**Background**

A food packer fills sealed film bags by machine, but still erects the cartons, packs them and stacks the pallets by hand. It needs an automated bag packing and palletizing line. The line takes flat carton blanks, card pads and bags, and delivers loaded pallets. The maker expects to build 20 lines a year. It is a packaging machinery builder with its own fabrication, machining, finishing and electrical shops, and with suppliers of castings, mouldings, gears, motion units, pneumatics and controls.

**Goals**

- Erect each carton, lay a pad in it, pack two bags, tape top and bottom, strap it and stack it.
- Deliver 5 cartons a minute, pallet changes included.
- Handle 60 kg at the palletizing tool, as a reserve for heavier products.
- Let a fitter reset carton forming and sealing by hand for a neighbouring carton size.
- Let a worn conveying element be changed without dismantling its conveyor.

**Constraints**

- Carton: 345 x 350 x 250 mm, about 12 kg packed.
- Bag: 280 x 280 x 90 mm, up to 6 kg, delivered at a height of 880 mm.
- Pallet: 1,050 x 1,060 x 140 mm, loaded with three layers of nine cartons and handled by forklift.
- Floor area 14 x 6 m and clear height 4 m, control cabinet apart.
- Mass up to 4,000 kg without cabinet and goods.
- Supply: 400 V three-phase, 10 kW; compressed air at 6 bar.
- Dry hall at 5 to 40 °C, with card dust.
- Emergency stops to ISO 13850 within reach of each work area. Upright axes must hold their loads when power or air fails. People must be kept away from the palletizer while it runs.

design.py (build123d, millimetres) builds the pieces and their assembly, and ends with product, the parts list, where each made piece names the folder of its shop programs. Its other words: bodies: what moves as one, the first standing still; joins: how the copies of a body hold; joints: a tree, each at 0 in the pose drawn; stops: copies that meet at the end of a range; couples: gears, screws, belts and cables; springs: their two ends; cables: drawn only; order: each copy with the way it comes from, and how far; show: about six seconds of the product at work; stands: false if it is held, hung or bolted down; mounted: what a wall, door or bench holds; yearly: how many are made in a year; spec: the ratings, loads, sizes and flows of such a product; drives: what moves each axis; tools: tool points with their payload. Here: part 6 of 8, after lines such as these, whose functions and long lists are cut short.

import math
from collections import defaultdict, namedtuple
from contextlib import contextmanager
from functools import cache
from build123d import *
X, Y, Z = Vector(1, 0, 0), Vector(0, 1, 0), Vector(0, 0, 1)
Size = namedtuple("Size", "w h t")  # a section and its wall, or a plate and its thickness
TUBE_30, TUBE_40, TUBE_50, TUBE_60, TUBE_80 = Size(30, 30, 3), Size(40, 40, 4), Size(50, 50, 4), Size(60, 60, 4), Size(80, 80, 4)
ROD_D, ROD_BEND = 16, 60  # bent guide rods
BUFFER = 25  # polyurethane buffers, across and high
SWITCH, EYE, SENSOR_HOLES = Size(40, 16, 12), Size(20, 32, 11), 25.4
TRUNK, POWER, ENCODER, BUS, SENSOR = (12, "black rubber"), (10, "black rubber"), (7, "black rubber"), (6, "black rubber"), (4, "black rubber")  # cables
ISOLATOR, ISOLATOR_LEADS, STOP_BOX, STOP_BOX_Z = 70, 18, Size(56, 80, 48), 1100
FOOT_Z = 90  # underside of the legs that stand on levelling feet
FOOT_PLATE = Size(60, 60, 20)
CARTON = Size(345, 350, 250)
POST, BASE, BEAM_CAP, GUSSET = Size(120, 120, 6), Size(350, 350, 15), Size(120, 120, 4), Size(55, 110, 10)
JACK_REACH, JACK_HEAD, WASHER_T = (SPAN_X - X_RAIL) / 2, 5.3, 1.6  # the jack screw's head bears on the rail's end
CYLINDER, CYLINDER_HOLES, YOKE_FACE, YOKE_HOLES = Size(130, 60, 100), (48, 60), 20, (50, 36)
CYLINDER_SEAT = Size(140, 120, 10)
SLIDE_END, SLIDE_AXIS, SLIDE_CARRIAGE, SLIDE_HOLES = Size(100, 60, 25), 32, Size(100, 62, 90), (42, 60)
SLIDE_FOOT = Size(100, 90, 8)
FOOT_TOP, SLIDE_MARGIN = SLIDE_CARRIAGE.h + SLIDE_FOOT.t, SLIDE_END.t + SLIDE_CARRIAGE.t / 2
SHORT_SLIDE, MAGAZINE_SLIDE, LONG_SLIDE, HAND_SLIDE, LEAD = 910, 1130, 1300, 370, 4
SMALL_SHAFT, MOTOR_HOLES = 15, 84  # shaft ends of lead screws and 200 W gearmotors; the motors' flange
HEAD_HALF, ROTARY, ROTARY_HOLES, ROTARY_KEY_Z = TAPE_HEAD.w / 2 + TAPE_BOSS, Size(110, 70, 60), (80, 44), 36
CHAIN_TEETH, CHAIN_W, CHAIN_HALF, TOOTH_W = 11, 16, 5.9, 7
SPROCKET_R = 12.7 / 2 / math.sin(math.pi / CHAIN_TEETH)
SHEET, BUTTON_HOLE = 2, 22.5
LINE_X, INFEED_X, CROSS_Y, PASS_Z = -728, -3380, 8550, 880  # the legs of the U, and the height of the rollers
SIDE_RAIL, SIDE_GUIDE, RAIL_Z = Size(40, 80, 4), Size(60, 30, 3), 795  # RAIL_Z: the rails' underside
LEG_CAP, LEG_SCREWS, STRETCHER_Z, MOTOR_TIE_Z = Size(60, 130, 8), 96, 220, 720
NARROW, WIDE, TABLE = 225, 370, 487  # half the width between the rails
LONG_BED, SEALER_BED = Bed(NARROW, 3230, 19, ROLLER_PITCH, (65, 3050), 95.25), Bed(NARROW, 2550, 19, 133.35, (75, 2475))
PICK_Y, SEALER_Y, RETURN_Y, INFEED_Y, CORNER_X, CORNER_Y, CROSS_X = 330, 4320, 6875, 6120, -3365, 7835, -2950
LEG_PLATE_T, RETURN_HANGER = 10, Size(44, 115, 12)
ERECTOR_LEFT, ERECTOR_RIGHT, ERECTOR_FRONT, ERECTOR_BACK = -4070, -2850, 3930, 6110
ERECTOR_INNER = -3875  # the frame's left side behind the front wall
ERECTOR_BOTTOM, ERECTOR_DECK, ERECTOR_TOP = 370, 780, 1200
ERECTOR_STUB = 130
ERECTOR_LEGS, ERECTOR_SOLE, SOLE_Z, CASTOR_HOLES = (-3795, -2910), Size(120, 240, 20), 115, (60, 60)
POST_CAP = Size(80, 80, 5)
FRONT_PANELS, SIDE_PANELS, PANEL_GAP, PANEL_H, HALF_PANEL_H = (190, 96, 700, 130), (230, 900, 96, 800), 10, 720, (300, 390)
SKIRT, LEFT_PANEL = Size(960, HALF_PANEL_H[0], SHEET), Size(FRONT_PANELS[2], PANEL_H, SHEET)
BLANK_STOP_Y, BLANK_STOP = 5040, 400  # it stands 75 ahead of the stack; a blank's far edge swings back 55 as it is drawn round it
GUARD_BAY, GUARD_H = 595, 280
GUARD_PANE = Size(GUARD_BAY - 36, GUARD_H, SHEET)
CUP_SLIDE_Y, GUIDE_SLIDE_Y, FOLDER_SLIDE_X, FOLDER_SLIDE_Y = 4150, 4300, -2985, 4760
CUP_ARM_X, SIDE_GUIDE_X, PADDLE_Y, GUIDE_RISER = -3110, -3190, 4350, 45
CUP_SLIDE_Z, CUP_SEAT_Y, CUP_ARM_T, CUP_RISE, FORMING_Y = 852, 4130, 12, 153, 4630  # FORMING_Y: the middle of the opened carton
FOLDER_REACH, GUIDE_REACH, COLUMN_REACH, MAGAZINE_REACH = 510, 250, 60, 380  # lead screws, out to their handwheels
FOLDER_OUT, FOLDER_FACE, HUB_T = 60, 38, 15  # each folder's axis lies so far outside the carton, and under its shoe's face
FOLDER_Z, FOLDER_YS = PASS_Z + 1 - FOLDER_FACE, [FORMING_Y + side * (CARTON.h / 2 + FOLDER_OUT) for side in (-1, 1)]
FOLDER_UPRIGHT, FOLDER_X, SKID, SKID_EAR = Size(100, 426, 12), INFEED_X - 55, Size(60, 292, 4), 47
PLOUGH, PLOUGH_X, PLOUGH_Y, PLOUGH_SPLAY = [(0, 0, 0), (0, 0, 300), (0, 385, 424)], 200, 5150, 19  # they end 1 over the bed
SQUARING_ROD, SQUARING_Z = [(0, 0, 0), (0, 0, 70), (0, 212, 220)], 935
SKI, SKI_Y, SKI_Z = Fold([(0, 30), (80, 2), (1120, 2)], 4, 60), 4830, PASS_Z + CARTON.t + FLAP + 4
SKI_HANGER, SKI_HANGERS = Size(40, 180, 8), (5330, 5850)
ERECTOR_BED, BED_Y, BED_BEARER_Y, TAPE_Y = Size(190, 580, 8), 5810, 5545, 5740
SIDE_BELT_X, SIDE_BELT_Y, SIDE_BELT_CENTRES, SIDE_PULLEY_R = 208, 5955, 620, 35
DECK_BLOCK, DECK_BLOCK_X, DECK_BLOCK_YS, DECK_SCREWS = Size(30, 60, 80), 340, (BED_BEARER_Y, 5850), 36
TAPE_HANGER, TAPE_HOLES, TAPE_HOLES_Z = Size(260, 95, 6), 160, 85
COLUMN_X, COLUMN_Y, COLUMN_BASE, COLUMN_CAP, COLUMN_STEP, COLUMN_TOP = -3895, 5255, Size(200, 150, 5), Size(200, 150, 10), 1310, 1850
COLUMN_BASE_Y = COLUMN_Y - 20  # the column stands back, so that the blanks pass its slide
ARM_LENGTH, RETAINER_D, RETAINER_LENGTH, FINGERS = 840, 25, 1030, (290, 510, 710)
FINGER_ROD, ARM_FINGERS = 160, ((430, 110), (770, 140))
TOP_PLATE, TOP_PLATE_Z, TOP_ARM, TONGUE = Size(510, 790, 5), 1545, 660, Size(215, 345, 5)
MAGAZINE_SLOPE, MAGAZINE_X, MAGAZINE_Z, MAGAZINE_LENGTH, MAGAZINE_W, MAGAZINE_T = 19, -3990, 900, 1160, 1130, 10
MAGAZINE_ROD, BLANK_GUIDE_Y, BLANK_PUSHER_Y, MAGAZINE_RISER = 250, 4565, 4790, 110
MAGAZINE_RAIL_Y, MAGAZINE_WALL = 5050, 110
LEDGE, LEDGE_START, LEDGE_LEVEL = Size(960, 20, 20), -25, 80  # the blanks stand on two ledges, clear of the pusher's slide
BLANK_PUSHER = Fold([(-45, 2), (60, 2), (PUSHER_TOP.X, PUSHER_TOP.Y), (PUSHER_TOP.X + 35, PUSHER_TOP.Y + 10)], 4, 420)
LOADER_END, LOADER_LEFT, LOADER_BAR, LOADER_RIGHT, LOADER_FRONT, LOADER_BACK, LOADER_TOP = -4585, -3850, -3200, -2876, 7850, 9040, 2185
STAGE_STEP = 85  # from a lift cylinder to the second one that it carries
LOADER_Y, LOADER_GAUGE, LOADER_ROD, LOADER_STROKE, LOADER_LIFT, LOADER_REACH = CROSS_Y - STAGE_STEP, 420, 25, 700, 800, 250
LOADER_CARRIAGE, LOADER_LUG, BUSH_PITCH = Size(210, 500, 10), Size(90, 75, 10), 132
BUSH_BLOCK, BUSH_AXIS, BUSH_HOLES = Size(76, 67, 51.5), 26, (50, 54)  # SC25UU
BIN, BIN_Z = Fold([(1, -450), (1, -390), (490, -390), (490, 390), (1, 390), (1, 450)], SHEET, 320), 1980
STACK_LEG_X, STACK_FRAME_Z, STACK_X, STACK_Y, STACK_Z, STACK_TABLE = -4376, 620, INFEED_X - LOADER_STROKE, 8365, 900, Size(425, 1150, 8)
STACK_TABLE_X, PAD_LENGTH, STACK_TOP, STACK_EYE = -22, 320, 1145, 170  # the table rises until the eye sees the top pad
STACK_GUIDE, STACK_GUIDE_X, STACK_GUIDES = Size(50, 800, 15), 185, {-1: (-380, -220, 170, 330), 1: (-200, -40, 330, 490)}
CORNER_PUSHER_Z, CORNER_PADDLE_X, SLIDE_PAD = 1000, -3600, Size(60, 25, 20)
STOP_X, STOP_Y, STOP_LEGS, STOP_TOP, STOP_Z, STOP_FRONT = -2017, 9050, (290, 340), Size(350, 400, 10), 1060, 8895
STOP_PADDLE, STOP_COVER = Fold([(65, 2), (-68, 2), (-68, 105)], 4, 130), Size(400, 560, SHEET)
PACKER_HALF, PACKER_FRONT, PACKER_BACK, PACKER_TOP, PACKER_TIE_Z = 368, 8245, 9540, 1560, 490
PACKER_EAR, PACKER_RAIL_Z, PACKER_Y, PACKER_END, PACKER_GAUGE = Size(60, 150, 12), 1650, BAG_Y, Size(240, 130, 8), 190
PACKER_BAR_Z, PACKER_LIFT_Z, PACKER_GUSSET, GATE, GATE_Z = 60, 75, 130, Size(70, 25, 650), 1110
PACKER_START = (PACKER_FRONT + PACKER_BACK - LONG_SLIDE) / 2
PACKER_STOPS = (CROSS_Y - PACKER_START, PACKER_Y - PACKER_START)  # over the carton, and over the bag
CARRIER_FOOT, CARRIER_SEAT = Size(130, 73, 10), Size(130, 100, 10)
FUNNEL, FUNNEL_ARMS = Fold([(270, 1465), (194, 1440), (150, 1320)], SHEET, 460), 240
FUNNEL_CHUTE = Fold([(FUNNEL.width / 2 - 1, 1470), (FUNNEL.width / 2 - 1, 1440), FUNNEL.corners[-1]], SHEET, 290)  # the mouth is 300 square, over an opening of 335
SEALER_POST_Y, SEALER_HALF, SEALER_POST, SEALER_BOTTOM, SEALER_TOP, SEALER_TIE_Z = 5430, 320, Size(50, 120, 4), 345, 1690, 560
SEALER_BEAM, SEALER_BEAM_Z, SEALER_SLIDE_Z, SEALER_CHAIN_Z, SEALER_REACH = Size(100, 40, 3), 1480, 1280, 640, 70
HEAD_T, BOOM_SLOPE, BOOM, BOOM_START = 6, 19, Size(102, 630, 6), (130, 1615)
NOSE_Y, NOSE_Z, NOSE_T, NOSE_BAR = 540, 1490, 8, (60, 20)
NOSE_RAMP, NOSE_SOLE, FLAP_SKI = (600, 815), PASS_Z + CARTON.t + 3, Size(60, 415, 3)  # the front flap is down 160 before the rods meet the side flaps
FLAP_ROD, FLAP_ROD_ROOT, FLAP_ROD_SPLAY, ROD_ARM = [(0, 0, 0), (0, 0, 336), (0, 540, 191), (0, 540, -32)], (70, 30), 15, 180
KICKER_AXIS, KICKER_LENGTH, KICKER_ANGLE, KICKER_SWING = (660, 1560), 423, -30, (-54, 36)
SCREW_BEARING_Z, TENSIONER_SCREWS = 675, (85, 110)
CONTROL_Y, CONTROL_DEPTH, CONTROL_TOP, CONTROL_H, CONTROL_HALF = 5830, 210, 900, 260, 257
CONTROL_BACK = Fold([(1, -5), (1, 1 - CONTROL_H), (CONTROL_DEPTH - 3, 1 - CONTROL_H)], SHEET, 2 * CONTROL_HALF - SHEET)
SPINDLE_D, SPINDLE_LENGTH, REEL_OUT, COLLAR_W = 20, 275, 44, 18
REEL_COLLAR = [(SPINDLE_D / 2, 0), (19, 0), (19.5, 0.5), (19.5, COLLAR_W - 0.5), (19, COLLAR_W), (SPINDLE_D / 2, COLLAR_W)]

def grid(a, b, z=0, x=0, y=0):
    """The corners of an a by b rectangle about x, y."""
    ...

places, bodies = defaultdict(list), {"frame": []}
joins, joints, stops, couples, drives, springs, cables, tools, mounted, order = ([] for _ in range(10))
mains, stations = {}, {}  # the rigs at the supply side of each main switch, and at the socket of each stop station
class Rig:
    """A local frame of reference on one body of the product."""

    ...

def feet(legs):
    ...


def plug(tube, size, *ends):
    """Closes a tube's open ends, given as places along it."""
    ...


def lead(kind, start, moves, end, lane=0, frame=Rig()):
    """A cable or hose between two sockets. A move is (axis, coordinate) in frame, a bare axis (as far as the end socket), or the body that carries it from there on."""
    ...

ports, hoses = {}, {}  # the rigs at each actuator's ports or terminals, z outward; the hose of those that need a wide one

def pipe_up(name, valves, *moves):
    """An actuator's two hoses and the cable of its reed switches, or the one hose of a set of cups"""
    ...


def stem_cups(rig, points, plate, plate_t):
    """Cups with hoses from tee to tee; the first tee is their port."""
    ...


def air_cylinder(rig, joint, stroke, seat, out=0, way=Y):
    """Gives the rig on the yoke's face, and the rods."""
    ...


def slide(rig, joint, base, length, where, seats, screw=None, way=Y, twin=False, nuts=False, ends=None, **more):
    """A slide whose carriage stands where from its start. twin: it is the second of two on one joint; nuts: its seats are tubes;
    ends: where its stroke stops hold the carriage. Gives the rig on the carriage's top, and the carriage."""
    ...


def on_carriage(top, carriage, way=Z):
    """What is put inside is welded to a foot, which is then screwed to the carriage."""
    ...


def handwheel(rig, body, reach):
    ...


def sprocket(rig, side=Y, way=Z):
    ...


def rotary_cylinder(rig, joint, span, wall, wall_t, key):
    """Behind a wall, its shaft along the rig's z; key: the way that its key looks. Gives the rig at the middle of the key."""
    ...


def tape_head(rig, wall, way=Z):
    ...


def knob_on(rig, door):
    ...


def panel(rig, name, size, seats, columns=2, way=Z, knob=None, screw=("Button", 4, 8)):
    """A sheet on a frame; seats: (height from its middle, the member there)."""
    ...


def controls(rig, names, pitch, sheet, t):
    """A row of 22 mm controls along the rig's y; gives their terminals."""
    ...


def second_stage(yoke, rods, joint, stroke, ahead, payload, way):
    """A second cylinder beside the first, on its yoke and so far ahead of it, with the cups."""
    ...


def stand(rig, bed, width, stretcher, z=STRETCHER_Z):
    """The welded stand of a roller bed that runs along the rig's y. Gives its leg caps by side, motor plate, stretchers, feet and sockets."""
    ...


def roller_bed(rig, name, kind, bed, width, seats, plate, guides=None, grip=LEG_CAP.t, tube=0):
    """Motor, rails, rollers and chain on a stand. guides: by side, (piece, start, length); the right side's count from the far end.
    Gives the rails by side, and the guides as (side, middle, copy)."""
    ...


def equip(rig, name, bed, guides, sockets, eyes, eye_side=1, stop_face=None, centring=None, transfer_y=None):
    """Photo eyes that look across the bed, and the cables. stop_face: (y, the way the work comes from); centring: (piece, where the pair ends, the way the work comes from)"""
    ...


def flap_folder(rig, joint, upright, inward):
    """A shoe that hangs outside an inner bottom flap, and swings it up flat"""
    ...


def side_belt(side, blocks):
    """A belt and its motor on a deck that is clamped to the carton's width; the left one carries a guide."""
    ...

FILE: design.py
def erector():
    floor, half = Rig(), TUBE_80.w / 2
    outer, left, right, front, back = ERECTOR_LEFT + half, ERECTOR_INNER + half, ERECTOR_RIGHT - half, ERECTOR_FRONT + half, ERECTOR_BACK - half
    low, mid, high = ERECTOR_BOTTOM + half, ERECTOR_DECK - half, ERECTOR_TOP - half
    posts, rails, soles = {}, {}, []

    # Welded frame
    with floor.group("erector frame"):
        for x, levels in ((right, (low, mid, high)), (left, (low, mid))):
            with floor.group(f"erector side {len(levels) - 1}", -X):
                for z in levels:
                    rails[x, z] = floor(x, front + half, z, Y).put("Erector long rail")
                for y, out in ((back, Y), (front, -Y))[:len(levels) - 1]:
                    posts[x, y] = floor(x, y, ERECTOR_BOTTOM).put("Erector post", out, weld=[rails[x, z] for z in levels])
        for z in (low, mid, high):
            rails[front, z] = floor(outer + half, front, z, X).put("Erector front rail", Y, weld=[posts[right, front]] + ([rails[left, z]] if z < high else []))
            if z < high:
                rails[back, z] = floor(left + half, back, z, X).put("Erector bearer", Y, weld=[posts[left, back], posts[right, back]])
        posts[outer, front] = floor(outer, front, ERECTOR_BOTTOM).put("Erector post", -X, weld=[rails[front, z] for z in (low, mid, high)])
        caps = {spot: floor(*spot, ERECTOR_TOP - POST_CAP.t).put("Erector post cap", weld=post) for spot, post in posts.items()}
        for y, z in ((CUP_SLIDE_Y, mid), (GUIDE_SLIDE_Y, mid), (FOLDER_YS[1], low), (PLOUGH_Y, low), (BED_BEARER_Y, mid)):
            rails[y] = floor(left + half, y, z, X).put("Erector bearer", Y, weld=[rails[left, z], rails[right, z]])
        ends = (SLIDE_END.t / 2, HAND_SLIDE - SLIDE_END.t / 2)
        stubs = [floor(right - half, FOLDER_SLIDE_Y - s, mid, -X).put("Erector stub", weld=rails[right, mid]) for s in ends]
        blocks = {}
        for s, x in ((-1, left), (1, right)):
            stubs.append(floor(x - s * half, DECK_BLOCK_YS[1], mid, -s * X).put("Erector stub", weld=rails[x, mid]))
            blocks[s] = [floor(INFEED_X + s * DECK_BLOCK_X, y, ERECTOR_DECK).put("Deck block", weld=seat) for y, seat in zip(DECK_BLOCK_YS, (rails[BED_BEARER_Y], stubs[-1]))]
        guide_x = ERECTOR_RIGHT + 50 - GUIDE_REACH - HAND_SLIDE
        risers = [floor(guide_x + s, GUIDE_SLIDE_Y, ERECTOR_DECK, Z, Y).put("Guide riser", weld=rails[GUIDE_SLIDE_Y]) for s in ends]
        for x in ERECTOR_LEGS:
            for y, inward in ((front, 1), (back, -1)):
                spot = floor(x, y + inward * (POST.w / 2 - half), 0, Z, inward * X)
                lid = spot(0, 0, ERECTOR_BOTTOM, -Z).put("Beam cap", weld=rails[y, low])
                sole = spot(0, (ERECTOR_SOLE.h - POST.h) / 2, SOLE_Z).put("Erector sole", -Z, weld=spot(0, 0, SOLE_Z + ERECTOR_SOLE.t).put("Erector leg", -Z, weld=lid))
                spot(0, 0, SOLE_Z, -Z).drill(sole, 16, ERECTOR_SOLE.t, tapped=True)
                soles.append((spot, sole))
        base = floor(COLUMN_X, COLUMN_BASE_Y, ERECTOR_DECK).put("Column base", weld=rails[left, mid])
        rails[left, high] = floor(left, back - half, high, -Y).put("Erector short rail", X, weld=[base, posts[left, back]])
        blank_stop = floor(left, BLANK_STOP_Y, ERECTOR_DECK).put("Blank stop", weld=rails[left, mid])
        column = floor(COLUMN_X, COLUMN_Y, COLUMN_STEP).put("Column", weld=floor(COLUMN_X, COLUMN_BASE_Y, COLUMN_STEP - COLUMN_CAP.t).put("Column cap", weld=base))
        for s in (-1, 1):  # splayed, to gather the two outer flaps
            floor(INFEED_X + s * PLOUGH_X, PLOUGH_Y, low + half, Z, X.rotate(Axis.Z, s * PLOUGH_SPLAY)).put("Plough rod", weld=rails[PLOUGH_Y])
        floor(left + TUBE_60.w / 2, BLANK_STOP_Y - 12, SQUARING_Z, X, Z).put("Squaring rod", weld=blank_stop)
        upright_z = low + half + FOLDER_UPRIGHT.h / 2
        upright = floor(FOLDER_X, FOLDER_YS[1], upright_z, X).put("Folder upright", Y, weld=rails[FOLDER_YS[1]])
        floor(INFEED_X, FOLDER_YS[1] + FOLDER_UPRIGHT.w / 2 - SKID_EAR, PASS_Z - SKID.t).put("Centre skid", weld=upright)
        ramp = floor(CUP_ARM_X, CUP_SEAT_Y, ERECTOR_DECK, -Y).put("Cup slide plate", Y, weld=rails[CUP_SLIDE_Y])
        props = [floor(INFEED_X, y, ERECTOR_DECK).put("Bed stub", weld=rail) for (_, y, _), rail in zip(grid(0, ERECTOR_BED.h - TUBE_60.h, y=BED_Y), (rails[BED_BEARER_Y], rails[back, mid]))]
        bed = floor(INFEED_X, BED_Y, PASS_Z - ERECTOR_BED.t).put("Erector bed", weld=props)
        hanger = floor(INFEED_X - HEAD_HALF, TAPE_Y, PASS_Z - ERECTOR_BED.t - TAPE_HANGER.h / 2, -X, -Y).put("Tape hanger", -Y, weld=bed)
        slope = floor(MAGAZINE_X, 0, MAGAZINE_Z, Y, (-X).rotate(Axis.Y, MAGAZINE_SLOPE))  # x up the slope, y out of it, z across
        near = front + half + MAGAZINE_T
        side = slope(0, 0, near - MAGAZINE_T).put("Magazine side", X, weld=posts[outer, front])
        fence = slope(0, 0, near + MAGAZINE_W).put("Magazine fence", X, weld=base)
        top_bar = 30 + MAGAZINE_SLIDE - SLIDE_END.t
        bars = [slope(s, 0, near).put("Magazine bar", Y, weld=[side, fence]) for s in (30, top_bar)]
        runner = slope(30 + TUBE_40.w / 2, 0, MAGAZINE_RAIL_Y, X).put("Magazine rail", X, weld=bars)
        slope(LEDGE_START, LEDGE_LEVEL, near + MAGAZINE_W - LEDGE.t).put("Magazine ledge", Y, weld=fence)
        width_y = near - 70 + MAGAZINE_REACH + HAND_SLIDE
        brackets = [slope(top_bar - TUBE_40.w / 2, 0, width_y - s, -X).put("Magazine riser", weld=bars[1]) for s in ends]
        corner = floor(ERECTOR_RIGHT - TUBE_30.w / 2, ERECTOR_FRONT + TUBE_30.w / 2, ERECTOR_TOP)
        first, panes = corner.put("Guard post", weld=caps[right, front]), []
        for along, inward, rail in ((-X, Y, rails[front, high]), (Y, -X, rails[right, high])):
            post = first
            for k in range(2):
                bay = [corner(*along * (k * GUARD_BAY + TUBE_30.w / 2) + Z * z, along, inward).put("Guard rail", weld=post) for z in (TUBE_30.h / 2, GUARD_H - TUBE_30.h / 2)]
                post = corner(*along * (k + 1) * GUARD_BAY).put("Guard post", weld=bay + [caps[outer, front] if k and along.X else rail])
                panes.append((corner(*along * (k + 0.5) * GUARD_BAY + inward * TUBE_30.w / 2 + Z * GUARD_H / 2, inward, Z.cross(inward)), bay))
        arm = floor(COLUMN_X + half, COLUMN_Y, TOP_PLATE_Z - TUBE_60.h / 2, X).put("Top plate arm", Y, weld=column)
        roof = floor(INFEED_X - 25, COLUMN_Y - 105, TOP_PLATE_Z)
        sheet = roof(0, TOP_PLATE.h / 2).put("Top plate", weld=arm)
        rib = roof(30 - TOP_PLATE.w / 2, 0, TOP_PLATE.t + TUBE_40.h / 2, Y).put("Top plate rib", -Y, weld=sheet)
        for y in SKI_HANGERS:
            floor(INFEED_X, y, TOP_PLATE_Z - SKI_HANGER.h / 2, X).put("Ski hanger", -Y, weld=sheet)
        post = floor(left, COLUMN_Y + TONGUE.h, ERECTOR_TOP).put("Top plate post", weld=rails[left, high])
        floor(ERECTOR_INNER + TONGUE.w / 2, COLUMN_Y + half + TONGUE.h / 2, TOP_PLATE_Z).put("Top plate tongue", weld=[post, sheet])
    for tube in ((column, TUBE_80, COLUMN_TOP - COLUMN_STEP), (arm, TUBE_60, TOP_ARM), (rib, TUBE_40, 0, TOP_PLATE.h), (blank_stop, TUBE_60, BLANK_STOP)):
        plug(*tube)
    for stub in stubs:
        plug(stub, TUBE_80, ERECTOR_STUB)
    for k in range(len(places["Guard post"])):
        plug(f"Guard post-{k + 1}", TUBE_30, GUARD_H)
    for spot, sole in soles:
        under = spot(0, 130, SOLE_Z, -Z)
        under.screws(8, 20, grid(*CASTOR_HOLES), 5, under.put("Castor"), sole, depth=ERECTOR_SOLE.t)
    feet([(spot, SOLE_Z) for spot, _ in soles])
    for rig, bay in panes:
        panel(rig, "Guard pane", GUARD_PANE, zip(((TUBE_30.h - GUARD_H) / 2, (GUARD_H - TUBE_30.h) / 2), bay), way=[Z * 10, Y * 300], screw=("Cap", 3, 6))

    # Two folders close the inner bottom flaps and stay up as the carton's floor; the front handwheel sets the rear one to the carton's length
    flap_folder(floor(FOLDER_X, FOLDER_YS[1], FOLDER_Z), "front flap folder", upright, -1)
    rig = floor(FOLDER_SLIDE_X, FOLDER_SLIDE_Y, ERECTOR_DECK, -Y)
    top, carriage = slide(rig, "folder setting", "Hand slide", HAND_SLIDE, HAND_SLIDE - SLIDE_MARGIN, stubs, "Folder lead screw", [Y * 200, -Z * 700, Y * 300], nuts=True)
    cranks, rear = [(rig, "folder setting screw", FOLDER_REACH)], floor(0, FOLDER_YS[0]).on(top.body)
    with on_carriage(top, carriage) as foot:
        upright = rear(FOLDER_X, 0, upright_z, X).put("Folder upright", -Z, weld=rear(FOLDER_SLIDE_X, FOLDER_UPRIGHT.w / 2 + 3, ERECTOR_DECK + FOOT_TOP, -Y).put("Folder bracket", Y, weld=foot))
    flap_folder(rear(FOLDER_X, 0, FOLDER_Z), "flap folder", upright, 1)
    # The cups draw a blank's near panel 728 out and 251 down; post, rod and rubber finger in turn hold the far panel back, so that it opens square
    start, down, low_end = front + half + 20, X.rotate(Axis.Y, MAGAZINE_SLOPE), SHORT_SLIDE - SLIDE_MARGIN
    rig = floor(CUP_ARM_X, CUP_SEAT_Y, CUP_SLIDE_Z, down, Y.cross(down))(0, 0, -low_end)
    top, carriage = slide(rig, "erector cups", "Short air slide", SHORT_SLIDE, low_end, [ramp] * 2, way=-X, after={"erector pusher": start + SLIDE_MARGIN - PADDLE_Y})
    face = floor(CUP_ARM_X - 5, CUP_SEAT_Y + FOOT_TOP, CUP_SLIDE_Z, X).on(top.body)
    with on_carriage(top, carriage, -X) as foot:
        cup_arm = face.put("Cup arm", X, weld=foot)
        stem_cups(face(FORMING_Y - CUP_SEAT_Y - FOOT_TOP, CUP_RISE, 0, -Z), [(80 * (k - 1.5), 0, 0) for k in range(4)], cup_arm, CUP_ARM_T)

    # Carton guide and pusher
    rig = floor(guide_x, GUIDE_SLIDE_Y, ERECTOR_DECK + GUIDE_RISER, X)
    top, carriage = slide(rig, "guide setting", "Hand slide", HAND_SLIDE, SIDE_GUIDE_X - guide_x, risers, "Guide lead screw", [Y * 65, -Z * 420, Y * 400])
    cranks.append((rig, "guide setting screw", GUIDE_REACH))
    with on_carriage(top, carriage) as foot:
        rig(0, FOOT_TOP, SIDE_GUIDE_X - guide_x - 10).on(top.body).put("Carton guide", Y, weld=foot)
    top, carriage = slide(floor(right - half, start, high, Y, -Z), "erector pusher", "Long air slide", LONG_SLIDE, PADDLE_Y - start, [rails[right, high]] * 2, way=-X, nuts=True)
    with on_carriage(top, carriage, -X) as foot:
        floor(right - half - FOOT_TOP, PADDLE_Y + 4, high, -Y).on(top.body).put("Erector paddle", -X, weld=foot)

    # Side belts, bottom tape head, and the ski that holds the carton down on it
    for s in (-1, 1):
        side_belt(s, blocks[s])
    tape_head(floor(INFEED_X, TAPE_Y, PASS_Z, -Z), hanger)
    with floor.group("hold-down", [-X * 40, Y * 1200]):
        ski = floor(INFEED_X - SKI.width / 2, SKI_Y, SKI_Z, X).put("Hold-down ski")
        lugs = [floor(INFEED_X - SKI_HANGER.t, y, SKI_Z + SKI.t + SKI_HANGER.h / 2, X).put("Ski hanger", Y, weld=ski) for y in SKI_HANGERS]
    for y, lug in zip(SKI_HANGERS, lugs):
        floor(INFEED_X, y, SKI_Z + SKI_HANGER.h - 8, X).screws(8, 20, grid(0, 0), SKI_HANGER.t, [], lug)

    # Magazine: a pusher, at 1 bar, feeds the blanks down to nibs and fingers; handwheels set width and height, for this carton to 115 and -100
    rig = slope(top_bar - TUBE_40.w / 2 - MAGAZINE_RISER, 0, width_y, -Z, -Y)
    rig(0, SLIDE_AXIS, width_y - near + MAGAZINE_T).drill(side, 18, MAGAZINE_T)
    top, carriage = slide(rig, "blank width", "Hand slide", HAND_SLIDE, width_y - BLANK_GUIDE_Y, brackets, "Magazine lead screw", [-Z * 80, -X * 150])
    cranks.append((rig, "blank width screw", MAGAZINE_REACH))
    with on_carriage(top, carriage, -X) as foot:
        wall = slope(0, 0, BLANK_GUIDE_Y - 5).on(top.body)
        wall(LEDGE_START, LEDGE_LEVEL, 10).put("Magazine ledge", Y, weld=wall.put("Blank guide", -X, weld=foot))
    slope(MAGAZINE_ROD, 0, near, -Z).screws(8, 25, grid(0, 0), MAGAZINE_T, side, slope(MAGAZINE_ROD, 0, near).put("Magazine rod", Z * 1200))
    slope(MAGAZINE_ROD, 0, near + MAGAZINE_W + MAGAZINE_T).drill(fence, ROD_D + 0.5, MAGAZINE_T)
    slope(MAGAZINE_ROD, 0, MAGAZINE_RAIL_Y + TUBE_40.w / 2).drill(runner, ROD_D + 0.5, TUBE_40.w)
    top, carriage = slide(slope(30 - SLIDE_END.t / 2, TUBE_40.h / 2, BLANK_PUSHER_Y, X, -Z), "blank feed", "Magazine air slide", MAGAZINE_SLIDE, MAGAZINE_SLIDE - 70, bars, nuts=True)
    top.screws(6, 16, grid(*SLIDE_HOLES), BLANK_PUSHER.t, top(BLANK_PUSHER.width / 2, up=-X, across=-Y).put("Blank pusher", Y), carriage)
    rig = floor(COLUMN_X, COLUMN_Y - half, COLUMN_TOP - HAND_SLIDE, Z, -X)
    top, carriage = slide(rig, "blank height", "Hand slide", HAND_SLIDE, HAND_SLIDE - 70, [column] * 2, "Column lead screw", nuts=True)
    cranks.append((rig, "blank height screw", COLUMN_REACH))
    boom = floor(COLUMN_X, COLUMN_Y - half - FOOT_TOP - TUBE_40.w, COLUMN_TOP - 70).on(top.body)
    with on_carriage(top, carriage) as foot:
        arm = boom(-50, TUBE_40.w / 2, 0, X).put("Column arm", -X, weld=foot)
        boom(up=-Y).put("Retainer rod", weld=arm)
        for x, _ in ARM_FINGERS:
            boom(x, up=-Y).put("Finger rod", weld=arm)
    plug(arm, TUBE_40, 0, ARM_LENGTH)
    for x, y in [(0, y) for y in FINGERS] + list(ARM_FINGERS):
        boom(x, -y - 7.5).set_screw(6, 10, boom(x, -y, 0, -Y).put("Retainer finger", Z * RETAINER_LENGTH), RETAINER_D / 2, 24)

    # Hoses and cables
    valves, sockets = floor(right - half, FOLDER_YS[0], low, -X, Z).valves(rails[right, low]), floor(right - half, TAPE_Y - 50, low, -X, Z).field_box(rails[right, low])
    under = (Z, mid - half - 25)
    floor(ERECTOR_LEFT, front, STOP_BOX_Z, -X, -Y).stop_station("erector", posts[outer, front])
    pipe_up("erector pusher", valves, (Y, front + half + 65), under, Y)
    pipe_up("erector cups", valves, (X, ERECTOR_INNER - 85), under, X, Y)
    pipe_up("flap folder", valves, (Z, low - 20), (Y, FORMING_Y), "frame", (X, INFEED_X + 150), Y, Z)
    pipe_up("front flap folder", valves, (Z, FOLDER_Z - 70), (X, FOLDER_X - 25), (Z, low + 65), (Y, FORMING_Y + 100), (Z, low - 20), (X, INFEED_X + 200), Y, Z)
    pipe_up("blank feed", valves, (X, ERECTOR_INNER - 25), under, (Y, GUIDE_SLIDE_Y), X, Y)
    pipe_up("erector cups vacuum", valves, (X, CUP_ARM_X + 55), (Y, CUP_SLIDE_Y + 75), under, "frame", (Z, mid - 150), (X, INFEED_X), Y, Z)
    for k, side in enumerate(("left", "right")):
        lead(POWER, *ports[f"{side} side belt"], [Z, (Y, SIDE_BELT_Y), X], sockets[3 * k])

    # Panels, then the handwheels
    for wall, widths, names, rail, (crank, through) in (
            (floor(ERECTOR_LEFT + 10, ERECTOR_FRONT, 0, -Y), FRONT_PANELS, ("Left front panel", "Cover strip", "Middle front panel", "Right front panel"), front, (cranks[0], 3)),
            (floor(ERECTOR_RIGHT, ERECTOR_FRONT + 60, 0, X), SIDE_PANELS, ("Near side panel", "Middle side panel", "Side strip"), right, (cranks[1], 1))):
        x, sheets = 0, []
        for w, name in zip(widths, names):
            sheets.append(panel(wall(x + w / 2, (low + high) / 2), name, Size(w, PANEL_H, SHEET), ((10 - PANEL_H / 2, rails[rail, low]), (PANEL_H / 2 - 10, rails[rail, high])), 1 + w // 300))
            x += w + PANEL_GAP
        way = crank[0](0, SLIDE_AXIS, HAND_SLIDE + crank[2] - 50 + SHEET)
        way.drill(sheets[through], 40, SHEET)
        way.put("Snap bush", Z * 70, snap=sheets[through])
    for name, h, (a, b) in zip(("Lower side panel", "Upper side panel"), HALF_PANEL_H, ((low, mid), (mid, high))):
        panel(wall(x + widths[-1] / 2, (a + b) / 2), name, Size(widths[-1], h, SHEET), ((10 - h / 2, rails[right, a]), (h / 2 - 10, rails[right, b])), 3)
    for name, size, x, y, out, rail, z in (("Skirt panel", SKIRT, (left + right) / 2, ERECTOR_BACK, Y, back, mid), ("Middle front panel", LEFT_PANEL, ERECTOR_INNER, back - half - LEFT_PANEL.w / 2, -X, left, high)):
        panel(floor(x, y, (low + z) / 2, out, Z.cross(out)), name, size, ((10 - size.h / 2, rails[rail, low]), (size.h / 2 - 10, rails[rail, z])), 3)
    for crank in cranks:
        handwheel(*crank)


def loader():
    floor, half, soles, posts = Rig(), TUBE_60.w / 2, [], {}
    axis_z, sides = LOADER_TOP - half, (LOADER_FRONT, LOADER_BACK)
    beams, arms = [], []
    for y in sides:
        beams.append(floor(LOADER_END - half, y, axis_z, X).put("Loader beam"))
        for x in (LOADER_LEFT, LOADER_RIGHT):
            posts[x, y] = floor(x, y, FOOT_Z + FOOT_PLATE.t).put("Loader post", -Z, weld=beams[-1])
            soles.append(floor(x, y).foot(posts[x, y]))
        tie = floor(LOADER_LEFT + half, y, 450 if y == LOADER_FRONT else CORNER_PUSHER_Z, X).put("Loader tie", X, weld=[posts[LOADER_LEFT, y], posts[LOADER_RIGHT, y]])
        arms.append(floor(STACK_LEG_X - half, y, STACK_FRAME_Z, X).put("Stack arm", -Z, weld=posts[LOADER_LEFT, y]))
        soles.append(floor(STACK_LEG_X, y).foot(floor(STACK_LEG_X, y, FOOT_Z + FOOT_PLATE.t).put("Stack leg", -Z, weld=arms[-1])))
    bars = [floor(x, LOADER_FRONT + half, axis_z, Y, s * X).put("Loader cross bar", -s * Y, weld=beams) for x, s in ((LOADER_END, 1), (LOADER_BAR, -1), (LOADER_RIGHT, 1))]
    floor(LOADER_RIGHT, LOADER_FRONT + half, 400, Y).put("Loader stretcher", X, weld=[posts[LOADER_RIGHT, y] for y in sides])
    stack, runs, guides = floor(STACK_X, STACK_Y), [], {}
    for side, ys in STACK_GUIDES.items():
        runs.append(floor(STACK_X + side * STACK_GUIDE_X, LOADER_FRONT + half, STACK_FRAME_Z, Y).put("Loader stretcher", Y, weld=arms))
        for y in ys:
            guides[side, y] = stack(side * STACK_GUIDE_X, y + STACK_GUIDE.t / 2, STACK_FRAME_Z + half + STACK_GUIDE.h / 2, -Y).put("Stack guide", Y, weld=runs[-1])
    behind = CYLINDER.h / 2 + CYLINDER_SEAT.t
    seat = stack(0, behind, STACK_FRAME_Z + 115, -Y).put("Stack cylinder seat", weld=stack(half - STACK_GUIDE_X, behind + half, STACK_FRAME_Z, X).put("Stack tie", Y, weld=runs))
    push_x = INFEED_X + LOADER_CARRIAGE.w / 2 + YOKE_FACE
    push_seat = floor(push_x + CYLINDER.t / 2, LOADER_Y, LOADER_TOP, Z, Y).put("Cylinder seat", weld=bars[1])
    start = (LOADER_LEFT + LOADER_RIGHT - SHORT_SLIDE) / 2
    pads = [floor(start + s, LOADER_BACK - half, CORNER_PUSHER_Z, -Y, Z).put("Slide pad", weld=tie) for s in (SLIDE_END.t / 2, SHORT_SLIDE - SLIDE_END.t / 2)]
    feet(soles)
    for beam, arm in zip(beams, arms):
        plug(beam, TUBE_60, 0, LOADER_RIGHT - LOADER_END + TUBE_60.w)
        plug(arm, TUBE_60, 0)

    # The table lifts a stack of up to 240 to the cups, pad by pad: its valve inches it, and its check valves hold it. Four studs square the stack to the carton
    yoke, rods = air_cylinder(stack(0, 0, STACK_Z - STACK_TABLE.t - YOKE_FACE, Z, -X), "stack lift", 400, seat, way=Z)
    table = yoke(across=-X).put("Stack table", Z * 600)
    yoke.screws(8, 20, grid(*YOKE_HOLES), STACK_TABLE.t, table, rods, depth=YOKE_FACE)
    for p in grid(200, PAD_LENGTH + BUFFER + 2, STACK_TABLE.t, y=STACK_Y - CROSS_Y):
        yoke(*p).stud("Buffer", 6, 10, table)
    eye = stack((STACK_GUIDE.w - EYE.w) / 2 - STACK_GUIDE_X, STACK_EYE + STACK_GUIDE.t / 2, STACK_TOP, Y)
    eye.screws(3, 20, grid(0, SENSOR_HOLES), EYE.t, eye.put("Photo eye", Z * 10), guides[-1, STACK_EYE])

    # Traverse and lift: the long cylinder takes a pad off the stack, and the short one lays it on the carton's floor
    carriage = floor(INFEED_X, LOADER_Y, axis_z + BUSH_AXIS).on("loader traverse")
    with carriage.group("loader carriage"):
        plate = carriage.put("Loader carriage")
        lug = carriage(LOADER_CARRIAGE.w / 2 - LOADER_LUG.t, 0, LOADER_CARRIAGE.t + LOADER_LUG.h / 2, X).put("Loader lug", Y, weld=plate)
        seat = carriage(0, behind, LOADER_CARRIAGE.t + CARRIER_SEAT.h / 2, -Y).put("Carrier seat", Y, weld=plate)
        shafts = {}
        for _, y, _ in grid(0, LOADER_GAUGE):
            for x, _, _ in grid(BUSH_PITCH, 0):
                carriage(x, y).screws(8, 25, grid(*BUSH_HOLES), LOADER_CARRIAGE.t, plate, carriage(x, y, 0, -Z, Y).put("Ball bush"))
            shafts[y] = floor(LOADER_END + half, LOADER_Y + y, axis_z, X).put("Loader guide rod", -Z * 300)
    for y, shaft in shafts.items():
        floor(LOADER_END + half, LOADER_Y + y, axis_z, -X).screws(8, 20, grid(0, 0), TUBE_60.t, bars[0], shaft, tube=TUBE_60.w)
        end = floor(LOADER_BAR - half - WASHER_T, LOADER_Y + y, axis_z, X)
        end.put("Washer", Y * 40)
        end(0, 0, WASHER_T).screws(8, 20, grid(0, 0), TUBE_60.t, bars[1], None, tube=TUBE_60.w)
        end.drill(shaft, 8, 18, tapped=True)
    yoke, rods = air_cylinder(floor(push_x, LOADER_Y, LOADER_TOP + behind, -X, -Y), "loader traverse", LOADER_STROKE, push_seat)
    yoke.screws(8, 20, grid(YOKE_HOLES[1], YOKE_HOLES[1]), LOADER_LUG.t, lug, rods, depth=YOKE_FACE)
    yoke, rods = air_cylinder(carriage(0, 0, LOADER_CARRIAGE.t, -Z), "loader lift", LOADER_LIFT, seat, way=-Z)
    second_stage(yoke, rods, "loader reach", LOADER_REACH, CARRIER_SEAT.h + 3, 5, Z * 400)
    guard = floor(LOADER_RIGHT + half, LOADER_Y + 10, BIN_Z)
    seat, spots = guard(0, 0, axis_z - BIN_Z, X), grid(2 * BIN.corners[-1][1] - 50, 24)
    seat.rivet_nuts(6, spots, bars[2])
    seat.screws(6, 16, spots, SHEET, guard.put("Loader bin", X), None)

    # The pusher that sends the carton round the corner
    rig = floor(start, LOADER_BACK - half - SLIDE_PAD.t, CORNER_PUSHER_Z, X, Z)
    top, carriage = slide(rig, "corner pusher", "Short air slide", SHORT_SLIDE, CORNER_PADDLE_X - start, pads)
    with on_carriage(top, carriage) as foot:
        rig(0, FOOT_TOP, CORNER_PADDLE_X - start - 4).on(top.body).put("Corner paddle", Y, weld=foot)

    valves = floor(LOADER_LEFT, LOADER_BACK + half, 970, Y, -X).valves(posts[LOADER_LEFT, LOADER_BACK])
    floor(LOADER_LEFT - half, LOADER_BACK, STOP_BOX_Z + 200, -X, -Y).stop_station("loader", posts[LOADER_LEFT, LOADER_BACK])
    down, loop = [(Y, LOADER_BACK + half + 8), (Z, axis_z - 20), X, (Z, 1110), Y], [(Z, LOADER_TOP + 40), (Y, LOADER_Y + 270), (X, INFEED_X + 150), "frame", (Y, LOADER_BACK - 20), (X, LOADER_LEFT + 100)]
    pipe_up("loader lift", valves, (Z, LOADER_TOP + 45), (X, INFEED_X - 125), *loop, *down)
    pipe_up("loader traverse", valves, (X, LOADER_RIGHT), (Y, LOADER_Y + 60), (Z, LOADER_TOP + 12), *down)
    pipe_up("corner pusher", valves, (Z, CORNER_PUSHER_Z - 90), (Y, LOADER_BACK - 75), (X, LOADER_LEFT - 80), Y, Z)
    pipe_up("stack lift", valves, (X, STACK_X + 100), (Z, STACK_FRAME_Z - 60), (Y, LOADER_BACK + half + 120), X, Z)
    pipe_up("loader reach", valves, (Z, LOADER_TOP + 450), "loader traverse", (X, INFEED_X - 125), *loop, *down)
    pipe_up("loader reach vacuum", valves, (X, INFEED_X - 80), (Z, LOADER_TOP - 85), (Y, CROSS_Y + 65), (X, INFEED_X - 35), (Z, LOADER_TOP + 500), "loader traverse", (X, INFEED_X - 150), *loop, *down)
    lead(SENSOR, eye(-EYE.w / 2, 0, EYE.t / 2, -X), [(Z, STACK_FRAME_Z + half + 5), (X, STACK_X - 100), (Y, LOADER_BACK + half + 100), X, Z], next(valves))


def side_stop():
    rig, half = Rig()(STOP_X, STOP_Y), TUBE_60.w / 2
    top = rig(0, 0, STOP_Z).put("Stop top")
    spots = grid(*STOP_LEGS)
    legs = [rig(x, y, FOOT_Z + FOOT_PLATE.t).put("Stop leg", -Z, weld=top) for x, y, _ in spots]
    for a, b, name, along in ((0, 1, "Stop side tie", Y), (2, 3, "Stop side tie", Y), (0, 2, "Stop cross tie", X), (1, 3, "Stop cross tie", X)):
        rig.step([rig(*Vector(spots[a]) + along * half + Z * STRETCHER_Z, along).lay(name, weld=[legs[a], legs[b]])], -Z)
    feet([rig(*p).foot(leg) for p, leg in zip(spots, legs)])
    wall = rig(STOP_LEGS[0] / 2 + half, 0, STOP_Z - STOP_COVER.h / 2 - 5, X)
    cover = wall.put("Stop cover")
    for (_, y, _), leg in zip(spots[2:], legs[2:]):
        wall.screws(4, 8, grid(0, STOP_COVER.h - 80, x=y), SHEET, cover, leg, "Button")
    yoke, rods = air_cylinder(rig(0, STOP_FRONT - STOP_Y, STOP_Z + STOP_TOP.t + CYLINDER.h / 2, -Y), "side stop", 400, top)
    yoke.screws(8, 20, grid(*YOKE_HOLES), STOP_PADDLE.t, yoke(0, STOP_PADDLE.width - 28, 0, -Y).put("Stop paddle", Y), rods, depth=YOKE_FACE)
    pipe_up("side stop", rig(spots[1][0], spots[1][1] + half, 600, Y, -X).valves(legs[1]), (X, STOP_X - 80), (Z, STOP_Z + 20), Y, Z)


def packer():
    """Takes bags of up to 6 kg, 90 high, from the far end of the return conveyor, and lowers them through the funnel into the carton."""
    rig, half, posts, beams, ears = Rig()(LINE_X), TUBE_60.w / 2, {}, {}, {}
    with rig.group("packer frame", Z * 1000):  # it is lowered over the conveyor; the lower ties are bolted in afterwards
        for side in (-1, 1):
            x = side * PACKER_HALF
            beams[side] = rig(x, PACKER_FRONT - half, PACKER_TOP - half, Y).put("Packer beam")
            ears[side] = [rig(x, PACKER_START + s, PACKER_TOP + PACKER_EAR.h / 2, side * X, side * Y).put("Packer ear", Y, weld=beams[side]) for s in (SLIDE_END.t / 2, LONG_SLIDE - SLIDE_END.t / 2)]
            for y in (PACKER_FRONT, PACKER_BACK):
                posts[side, y] = rig(x, y, LEG_PLATE_T).put("Packer post", -Z, weld=beams[side])
                mounted.append(rig(x, y, 0, Z, -side * X).put("Pallet leg plate", -Z, weld=posts[side, y]))
        for y, out in ((PACKER_FRONT, -X), (PACKER_BACK, X)):
            tie = rig(half - PACKER_HALF, y, PACKER_TOP - half, X).put("Packer tie", out, weld=list(beams.values()))
        cheeks = []
        for side in (-1, 1):
            rig(side * (PACKER_HALF - half), PACKER_BACK - side * 4, PACKER_TOP - TUBE_60.h, side * Y, -side * X).put("Packer gusset", weld=[tie, posts[side, PACKER_BACK]])
            arms = [rig(side * (PACKER_HALF - half), y, PACKER_TOP - half, -side * X).put("Funnel arm", weld=beams[side]) for _, y, _ in grid(0, FUNNEL_ARMS, y=CROSS_Y)]
            cheeks.append(rig(side * FUNNEL.width / 2, CROSS_Y, 0, side * X, side * Y).put("Funnel cheek", -Y, weld=arms))
            rig(0, CROSS_Y + side * FUNNEL_CHUTE.width / 2, 0, -side * Y, side * X).put("Funnel chute", -X * 50, weld=cheeks[-1])
        for side in (-1, 1):
            rig(-side * FUNNEL.width / 2, CROSS_Y, 0, side * X, side * Y).put("Funnel wall", -Y, weld=cheeks)
        gate = rig(PACKER_HALF - half, PACKER_FRONT, GATE_Z - YOKE_FACE)
        seat = gate(0, 0, -CYLINDER.t / 2, -X).put("Cylinder seat", weld=posts[1, PACKER_FRONT])
    for y in (PACKER_FRONT, PACKER_BACK):
        faces = {side: rig(side * PACKER_HALF, y + half, PACKER_TIE_Z, Y, side * Z) for side in (-1, 1)}
        for side, face in faces.items():
            face.rivet_nuts(8, grid(0, 0), posts[side, y])
        with rig.group(f"packer tie {len(places['Packer tie']) + 1}", Y * 100):
            tie = rig(half - PACKER_HALF, y, PACKER_TIE_Z, X).put("Packer tie")
            straps = [face(0, -LEG_SCREWS / 2).put("Leg cap", weld=tie) for face in faces.values()]
        for face, strap in zip(faces.values(), straps):
            face.screws(8, 25, grid(0, 0), LEG_CAP.t, strap, None)
    for beam in beams.values():
        plug(beam, TUBE_60, 0, PACKER_BACK - PACKER_FRONT + TUBE_60.w)
    yoke, rods = air_cylinder(gate(-CYLINDER_SEAT.t - CYLINDER.h / 2, across=Y), "gate", 250, seat, way=-X)
    yoke.screws(8, 40, grid(*YOKE_HOLES), GATE.h, yoke(0, -28, GATE.h / 2, Y).put("Gate bar", -X), rods, depth=YOKE_FACE)
    # Both slides drive, from one valve; the drive lists the left one
    carriages = [slide(rig(side * PACKER_HALF, PACKER_START, PACKER_RAIL_Z, Y, -side * Z), "packer traverse", "Packer air slide", LONG_SLIDE, PACKER_STOPS[1], ears[side],
                       twin=side > 0, ends=PACKER_STOPS, after={"packer lift": -200}) for side in (-1, 1)]
    bridge, reach = rig(0, PACKER_Y, PACKER_RAIL_Z).on("packer traverse"), PACKER_HALF - SLIDE_CARRIAGE.h
    with bridge.group("packer bridge"):
        plates = [bridge(side * reach, 0, PACKER_BAR_Z + (TUBE_50.h - PACKER_END.h) / 2, -side * X, -side * Y).put("Packer bridge end") for side in (-1, 1)]
        bars = [bridge(PACKER_END.t - reach, y, PACKER_BAR_Z, X).put("Packer bridge bar", Y, weld=plates) for _, y, _ in grid(0, PACKER_GAUGE)]
        seat = bridge(CYLINDER.h / 2 - STAGE_STEP, 0, PACKER_LIFT_Z + CYLINDER.t / 2, X).put("Cylinder seat", Y, weld=bars)
    for (top, carriage), plate in zip(carriages, plates):
        top.screws(6, 16, grid(*SLIDE_HOLES), PACKER_END.t, plate, carriage)

    # Two cylinders back to back: the first lifts the bag over the funnel's rim, the second reaches down to the rollers
    yoke, rods = air_cylinder(bridge(-STAGE_STEP, 0, PACKER_LIFT_Z, -Z, -Y), "packer lift", 200, seat, 200)
    second_stage(yoke, rods, "packer reach", 400, CARRIER_FOOT.t, 6, [Z * 5, -Y * 100, -Z * 400])
    valves = rig(-PACKER_HALF - half, PACKER_BACK, 700, -X).valves(posts[-1, PACKER_BACK])
    rig(PACKER_HALF, PACKER_BACK + half, STOP_BOX_Z, Y, -X).stop_station("packer", posts[1, PACKER_BACK])
    back = [(X, LINE_X - PACKER_HALF - half - 34), (Z, PACKER_TOP - 50), Y, (Z, 840), X]
    pipe_up("gate", valves, (Y, PACKER_FRONT - 80), (X, LINE_X + PACKER_HALF - 10), (Z, PACKER_TIE_Z), X, Y)
    for name in ("packer traverse", "packer traverse 2"):
        pipe_up(name, valves, (Y, PACKER_FRONT - 55), (Z, PACKER_TOP - 50), *back)
    loop = [(X, LINE_X - PACKER_HALF - half - 34), (Y, PACKER_Y + 250), "frame", (Z, PACKER_TOP + 20), (Y, PACKER_Y - 250)]
    pipe_up("packer lift", valves, (Z, PACKER_RAIL_Z + 100), *loop, *back)
    over = ["packer traverse", (Z, PACKER_RAIL_Z + 130), (Y, PACKER_Y + 100)]
    pipe_up("packer reach", valves, *over, *loop, *back)
    pipe_up("packer reach vacuum", valves, (Y, PACKER_Y - 140), (X, LINE_X + 125), (Y, PACKER_Y), *over, *loop, *back)

def sealer():
    floor = Rig()(LINE_X, SEALER_Y)
    rig, posts, wheels, carriages = Rig()(LINE_X, SEALER_POST_Y), {}, [], []
    caps, plate, runs, soles, sockets = stand(floor, SEALER_BED, "Narrow", "Sealer", SEALER_TIE_Z)
    for side, run in zip((-1, 1), runs):
        spacer = rig(side * SEALER_HALF, 0, SEALER_TIE_Z, -side * X).put("Sealer spacer", -Z, weld=run)
        posts[side] = rig(side * (SEALER_HALF + SEALER_POST.w / 2), 0, SEALER_BOTTOM, Z, side * X).put("Sealer post", X, weld=spacer)
    rig(-SEALER_HALF, 0, SEALER_BOTTOM + 25, X).put("Sealer tie", -Y, weld=list(posts.values()))
    feet(soles)
    for post in posts.values():
        plug(post, SEALER_POST, 0, SEALER_TOP - SEALER_BOTTOM)
    rails, guides = roller_bed(floor, "sealer", "Sealer", SEALER_BED, "Narrow", caps, plate)
    equip(floor, "sealer", SEALER_BED, guides, sockets, (300, 2080), centring=("Centring guide", 1150, 1))  # the second eye fires the kicker as the carton's back passes, 180 before its front meets the rods

    # Two lead screws, chained together, set the head to the carton's height
    for side, post in posts.items():
        lane, screw = rig(side * SEALER_HALF, 0, SEALER_SLIDE_Z, Z, side * Y), "sealer head screw" + " 2" * (side > 0)
        carriages.append(slide(lane, "sealer head", "Hand slide", HAND_SLIDE, SEALER_BEAM_Z - SEALER_SLIDE_Z, [post] * 2, "Sealer lead screw", X, side > 0, nuts=True))
        foot = lane(0, 0, SCREW_BEARING_Z - SEALER_SLIDE_Z)
        foot(0, 0, SLIDE_END.t / 2, Y).rivet_nuts(6, grid(SLIDE_HOLES[0], 0), post)
        foot(0, 0, SLIDE_END.t / 2, Y).screws(6, 65, grid(SLIDE_HOLES[0], 0), SLIDE_END.h - 10, foot.put("Screw bearing", [-Z * 70, X * 150]), None, reach=200)
        wheels.append(sprocket(lane(0, SLIDE_AXIS, SEALER_CHAIN_Z - SEALER_SLIDE_Z).on(screw), -X, [-Z * 35, X * 150]))
        handwheel(lane, screw, SEALER_REACH)
    chain, = rig.step([rig(0, 0, SEALER_CHAIN_Z).lay("Sealer link chain")], in_place="opened")
    couples.append({"follows": screw, "drive": "sealer head screw", "between": wheels[::-1], "belt": chain})
    seat, spots = rig(-NARROW - SIDE_RAIL.w / 2, SPROCKET_R + CHAIN_HALF, SEALER_TIE_Z + TUBE_60.h / 2), [(0, y, 0) for y in TENSIONER_SCREWS]
    seat.rivet_nuts(6, spots, runs[0])
    seat.screws(6, 20, spots, 5, seat.put("Chain tensioner", [Y * 40, X * 100]), None)
    head, outside, cheeks, soles = rig.on("sealer head"), HEAD_HALF + HEAD_T, {}, []
    with head.group("sealer head"):
        bar = head(-HEAD_HALF, NOSE_Y, NOSE_Z + NOSE_BAR[1] / 2, X).put("Nose bar")
        head(0, NOSE_RAMP[0] - 15, NOSE_SOLE).put("Flap ski", -Z, weld=head(-NOSE_T / 2, up=X).put("Front flap nose", -Y, weld=bar))
        for side, (top, _) in zip((-1, 1), carriages):
            cheeks[side] = head(min(side * HEAD_HALF, side * outside), up=X).put("Sealer cheek", side * Z, weld=bar)
            beam = head(side * outside, 0, SEALER_BEAM_Z, side * X).put("Sealer beam", weld=cheeks[side])
            soles.append(top.put("Slide foot", -Z, weld=beam))
            root = head(side * FLAP_ROD_ROOT[0], FLAP_ROD_ROOT[1], SEALER_BEAM_Z - SEALER_BEAM.h / 2, -Z, -X.rotate(Axis.Z, -side * FLAP_ROD_SPLAY))
            _, y, z = root.point(FLAP_ROD[-1])
            arm = head(side * outside, y - SEALER_POST_Y, z + TUBE_30.h / 2, side * X).put("Rod arm", weld=cheeks[side])
            root.put("Side flap rod", weld=[beam, arm])
            plug(arm, TUBE_30, ROD_ARM)
        head(0, *BOOM_START, Z.rotate(Axis.X, BOOM_SLOPE))(0, BOOM.h / 2).put("Sealer boom", weld=list(cheeks.values()))
        key = rotary_cylinder(head(-outside, *KICKER_AXIS, X), "flap kicker", KICKER_SWING, cheeks[-1], HEAD_T, X.rotate(Axis.Z, KICKER_ANGLE))
        key(up=Y).set_screw(6, 10, key(0, 0, -HUB_T / 2).put("Flap kicker", [Z * 30, X * 150]), SMALL_SHAFT / 2, 20)
        tape_head(head(0, -80, PASS_Z + CARTON.t + 2), cheeks[-1], -Y * 400)
    for (top, carriage), foot in zip(carriages, soles):
        top.screws(6, 16, grid(*SLIDE_HOLES), SLIDE_FOOT.t, foot, carriage)
    box = Rig()(LINE_X + NARROW + SIDE_RAIL.w, CONTROL_Y, CONTROL_TOP)
    seat = box(0, 0, RAIL_Z + 22 - CONTROL_TOP, X)
    seat.rivet_nuts(6, grid(400, 0), rails[1])
    with box.group("control box", X):
        shell = box(up=X).put("Control box shell")
        back = box(0, CONTROL_BACK.width / 2, 0, -Y).put("Control box back", -X, weld=shell)
        earth = box(CONTROL_DEPTH / 2, 110, SHEET - CONTROL_H)
        earth.put("Earth stud", Z * 20, weld=back)
        way = box(CONTROL_DEPTH / 2 + 9, 9, SHEET - CONTROL_H)
        way.drill(back, 40, SHEET)
        way.put("Snap bush", Z * 20, snap=back)
        buttons = controls(box(CONTROL_DEPTH / 2), ("Stop button", "Push button", "Push button", "Main switch"), 115, shell, SHEET)
        isolator = buttons.pop()
        for x in (-ISOLATOR_LEADS, ISOLATOR_LEADS):
            way = isolator(x, 0, CONTROL_H - SHEET - ISOLATOR)
            way.drill(back, 20, SHEET)
            way.put("Cable gland", Z * 20, snap=back)
    seat.screws(6, 16, grid(400, 0), SHEET, back, None)
    spots = [box(CONTROL_DEPTH - 17, side * (CONTROL_HALF - 1.5 * SHEET), -CONTROL_H / 2, side * Y)(*p) for side in (-1, 1) for p in grid(0, 180)]
    with box.group("control box door", X):
        door = box(CONTROL_DEPTH, 0, 5 - CONTROL_H).put("Control box door")
        knob_on(box(CONTROL_DEPTH, CONTROL_HALF - 45, -CONTROL_H / 2, X), door)
        nuts = [spot.put("Weld nut", -Z, weld=door) for spot in spots]
    for spot, nut in zip(spots, nuts):
        spot.screws(5, 12, grid(0, 0), 2 * SHEET, [shell, door], nut, "Button", depth=4.2)
    for k, button in enumerate(buttons):
        lead(SENSOR, button, [(Z, CONTROL_TOP - 130), (Y, CONTROL_Y), (X, box.point()[0] + CONTROL_DEPTH / 2), (Z, SEALER_TIE_Z + 40), (X, LINE_X + NARROW - 50), (Y, SEALER_Y + SEALER_BED.legs[1] - 80), Z, X], sockets[2 + k], 6 * k)
    mains["sealer"] = isolator(ISOLATOR_LEADS)
    lead(TRUNK, isolator(-ISOLATOR_LEADS), [(Z, SEALER_TIE_Z - 60), (X, LINE_X), Y, Z], sockets[5])
    lead(SENSOR, isolator(0, 20), [Y], earth(0, 0, 15))
    valves = rig(-SEALER_HALF - SEALER_POST.w, 0, 600, -X).valves(posts[-1])
    pipe_up("flap kicker", valves, (Y, SEALER_POST_Y + 80), (X, LINE_X - 200), (Z, SEALER_SLIDE_Z), "frame", (X, LINE_X - SEALER_HALF - 30), Z, X)


def reel_collar(rig):
    rig(0, 0, COLLAR_W / 2, Y).set_screw(6, 10, rig.put("Reel collar", Z * SPINDLE_LENGTH), SPINDLE_D / 2, REEL_COLLAR[2][0])
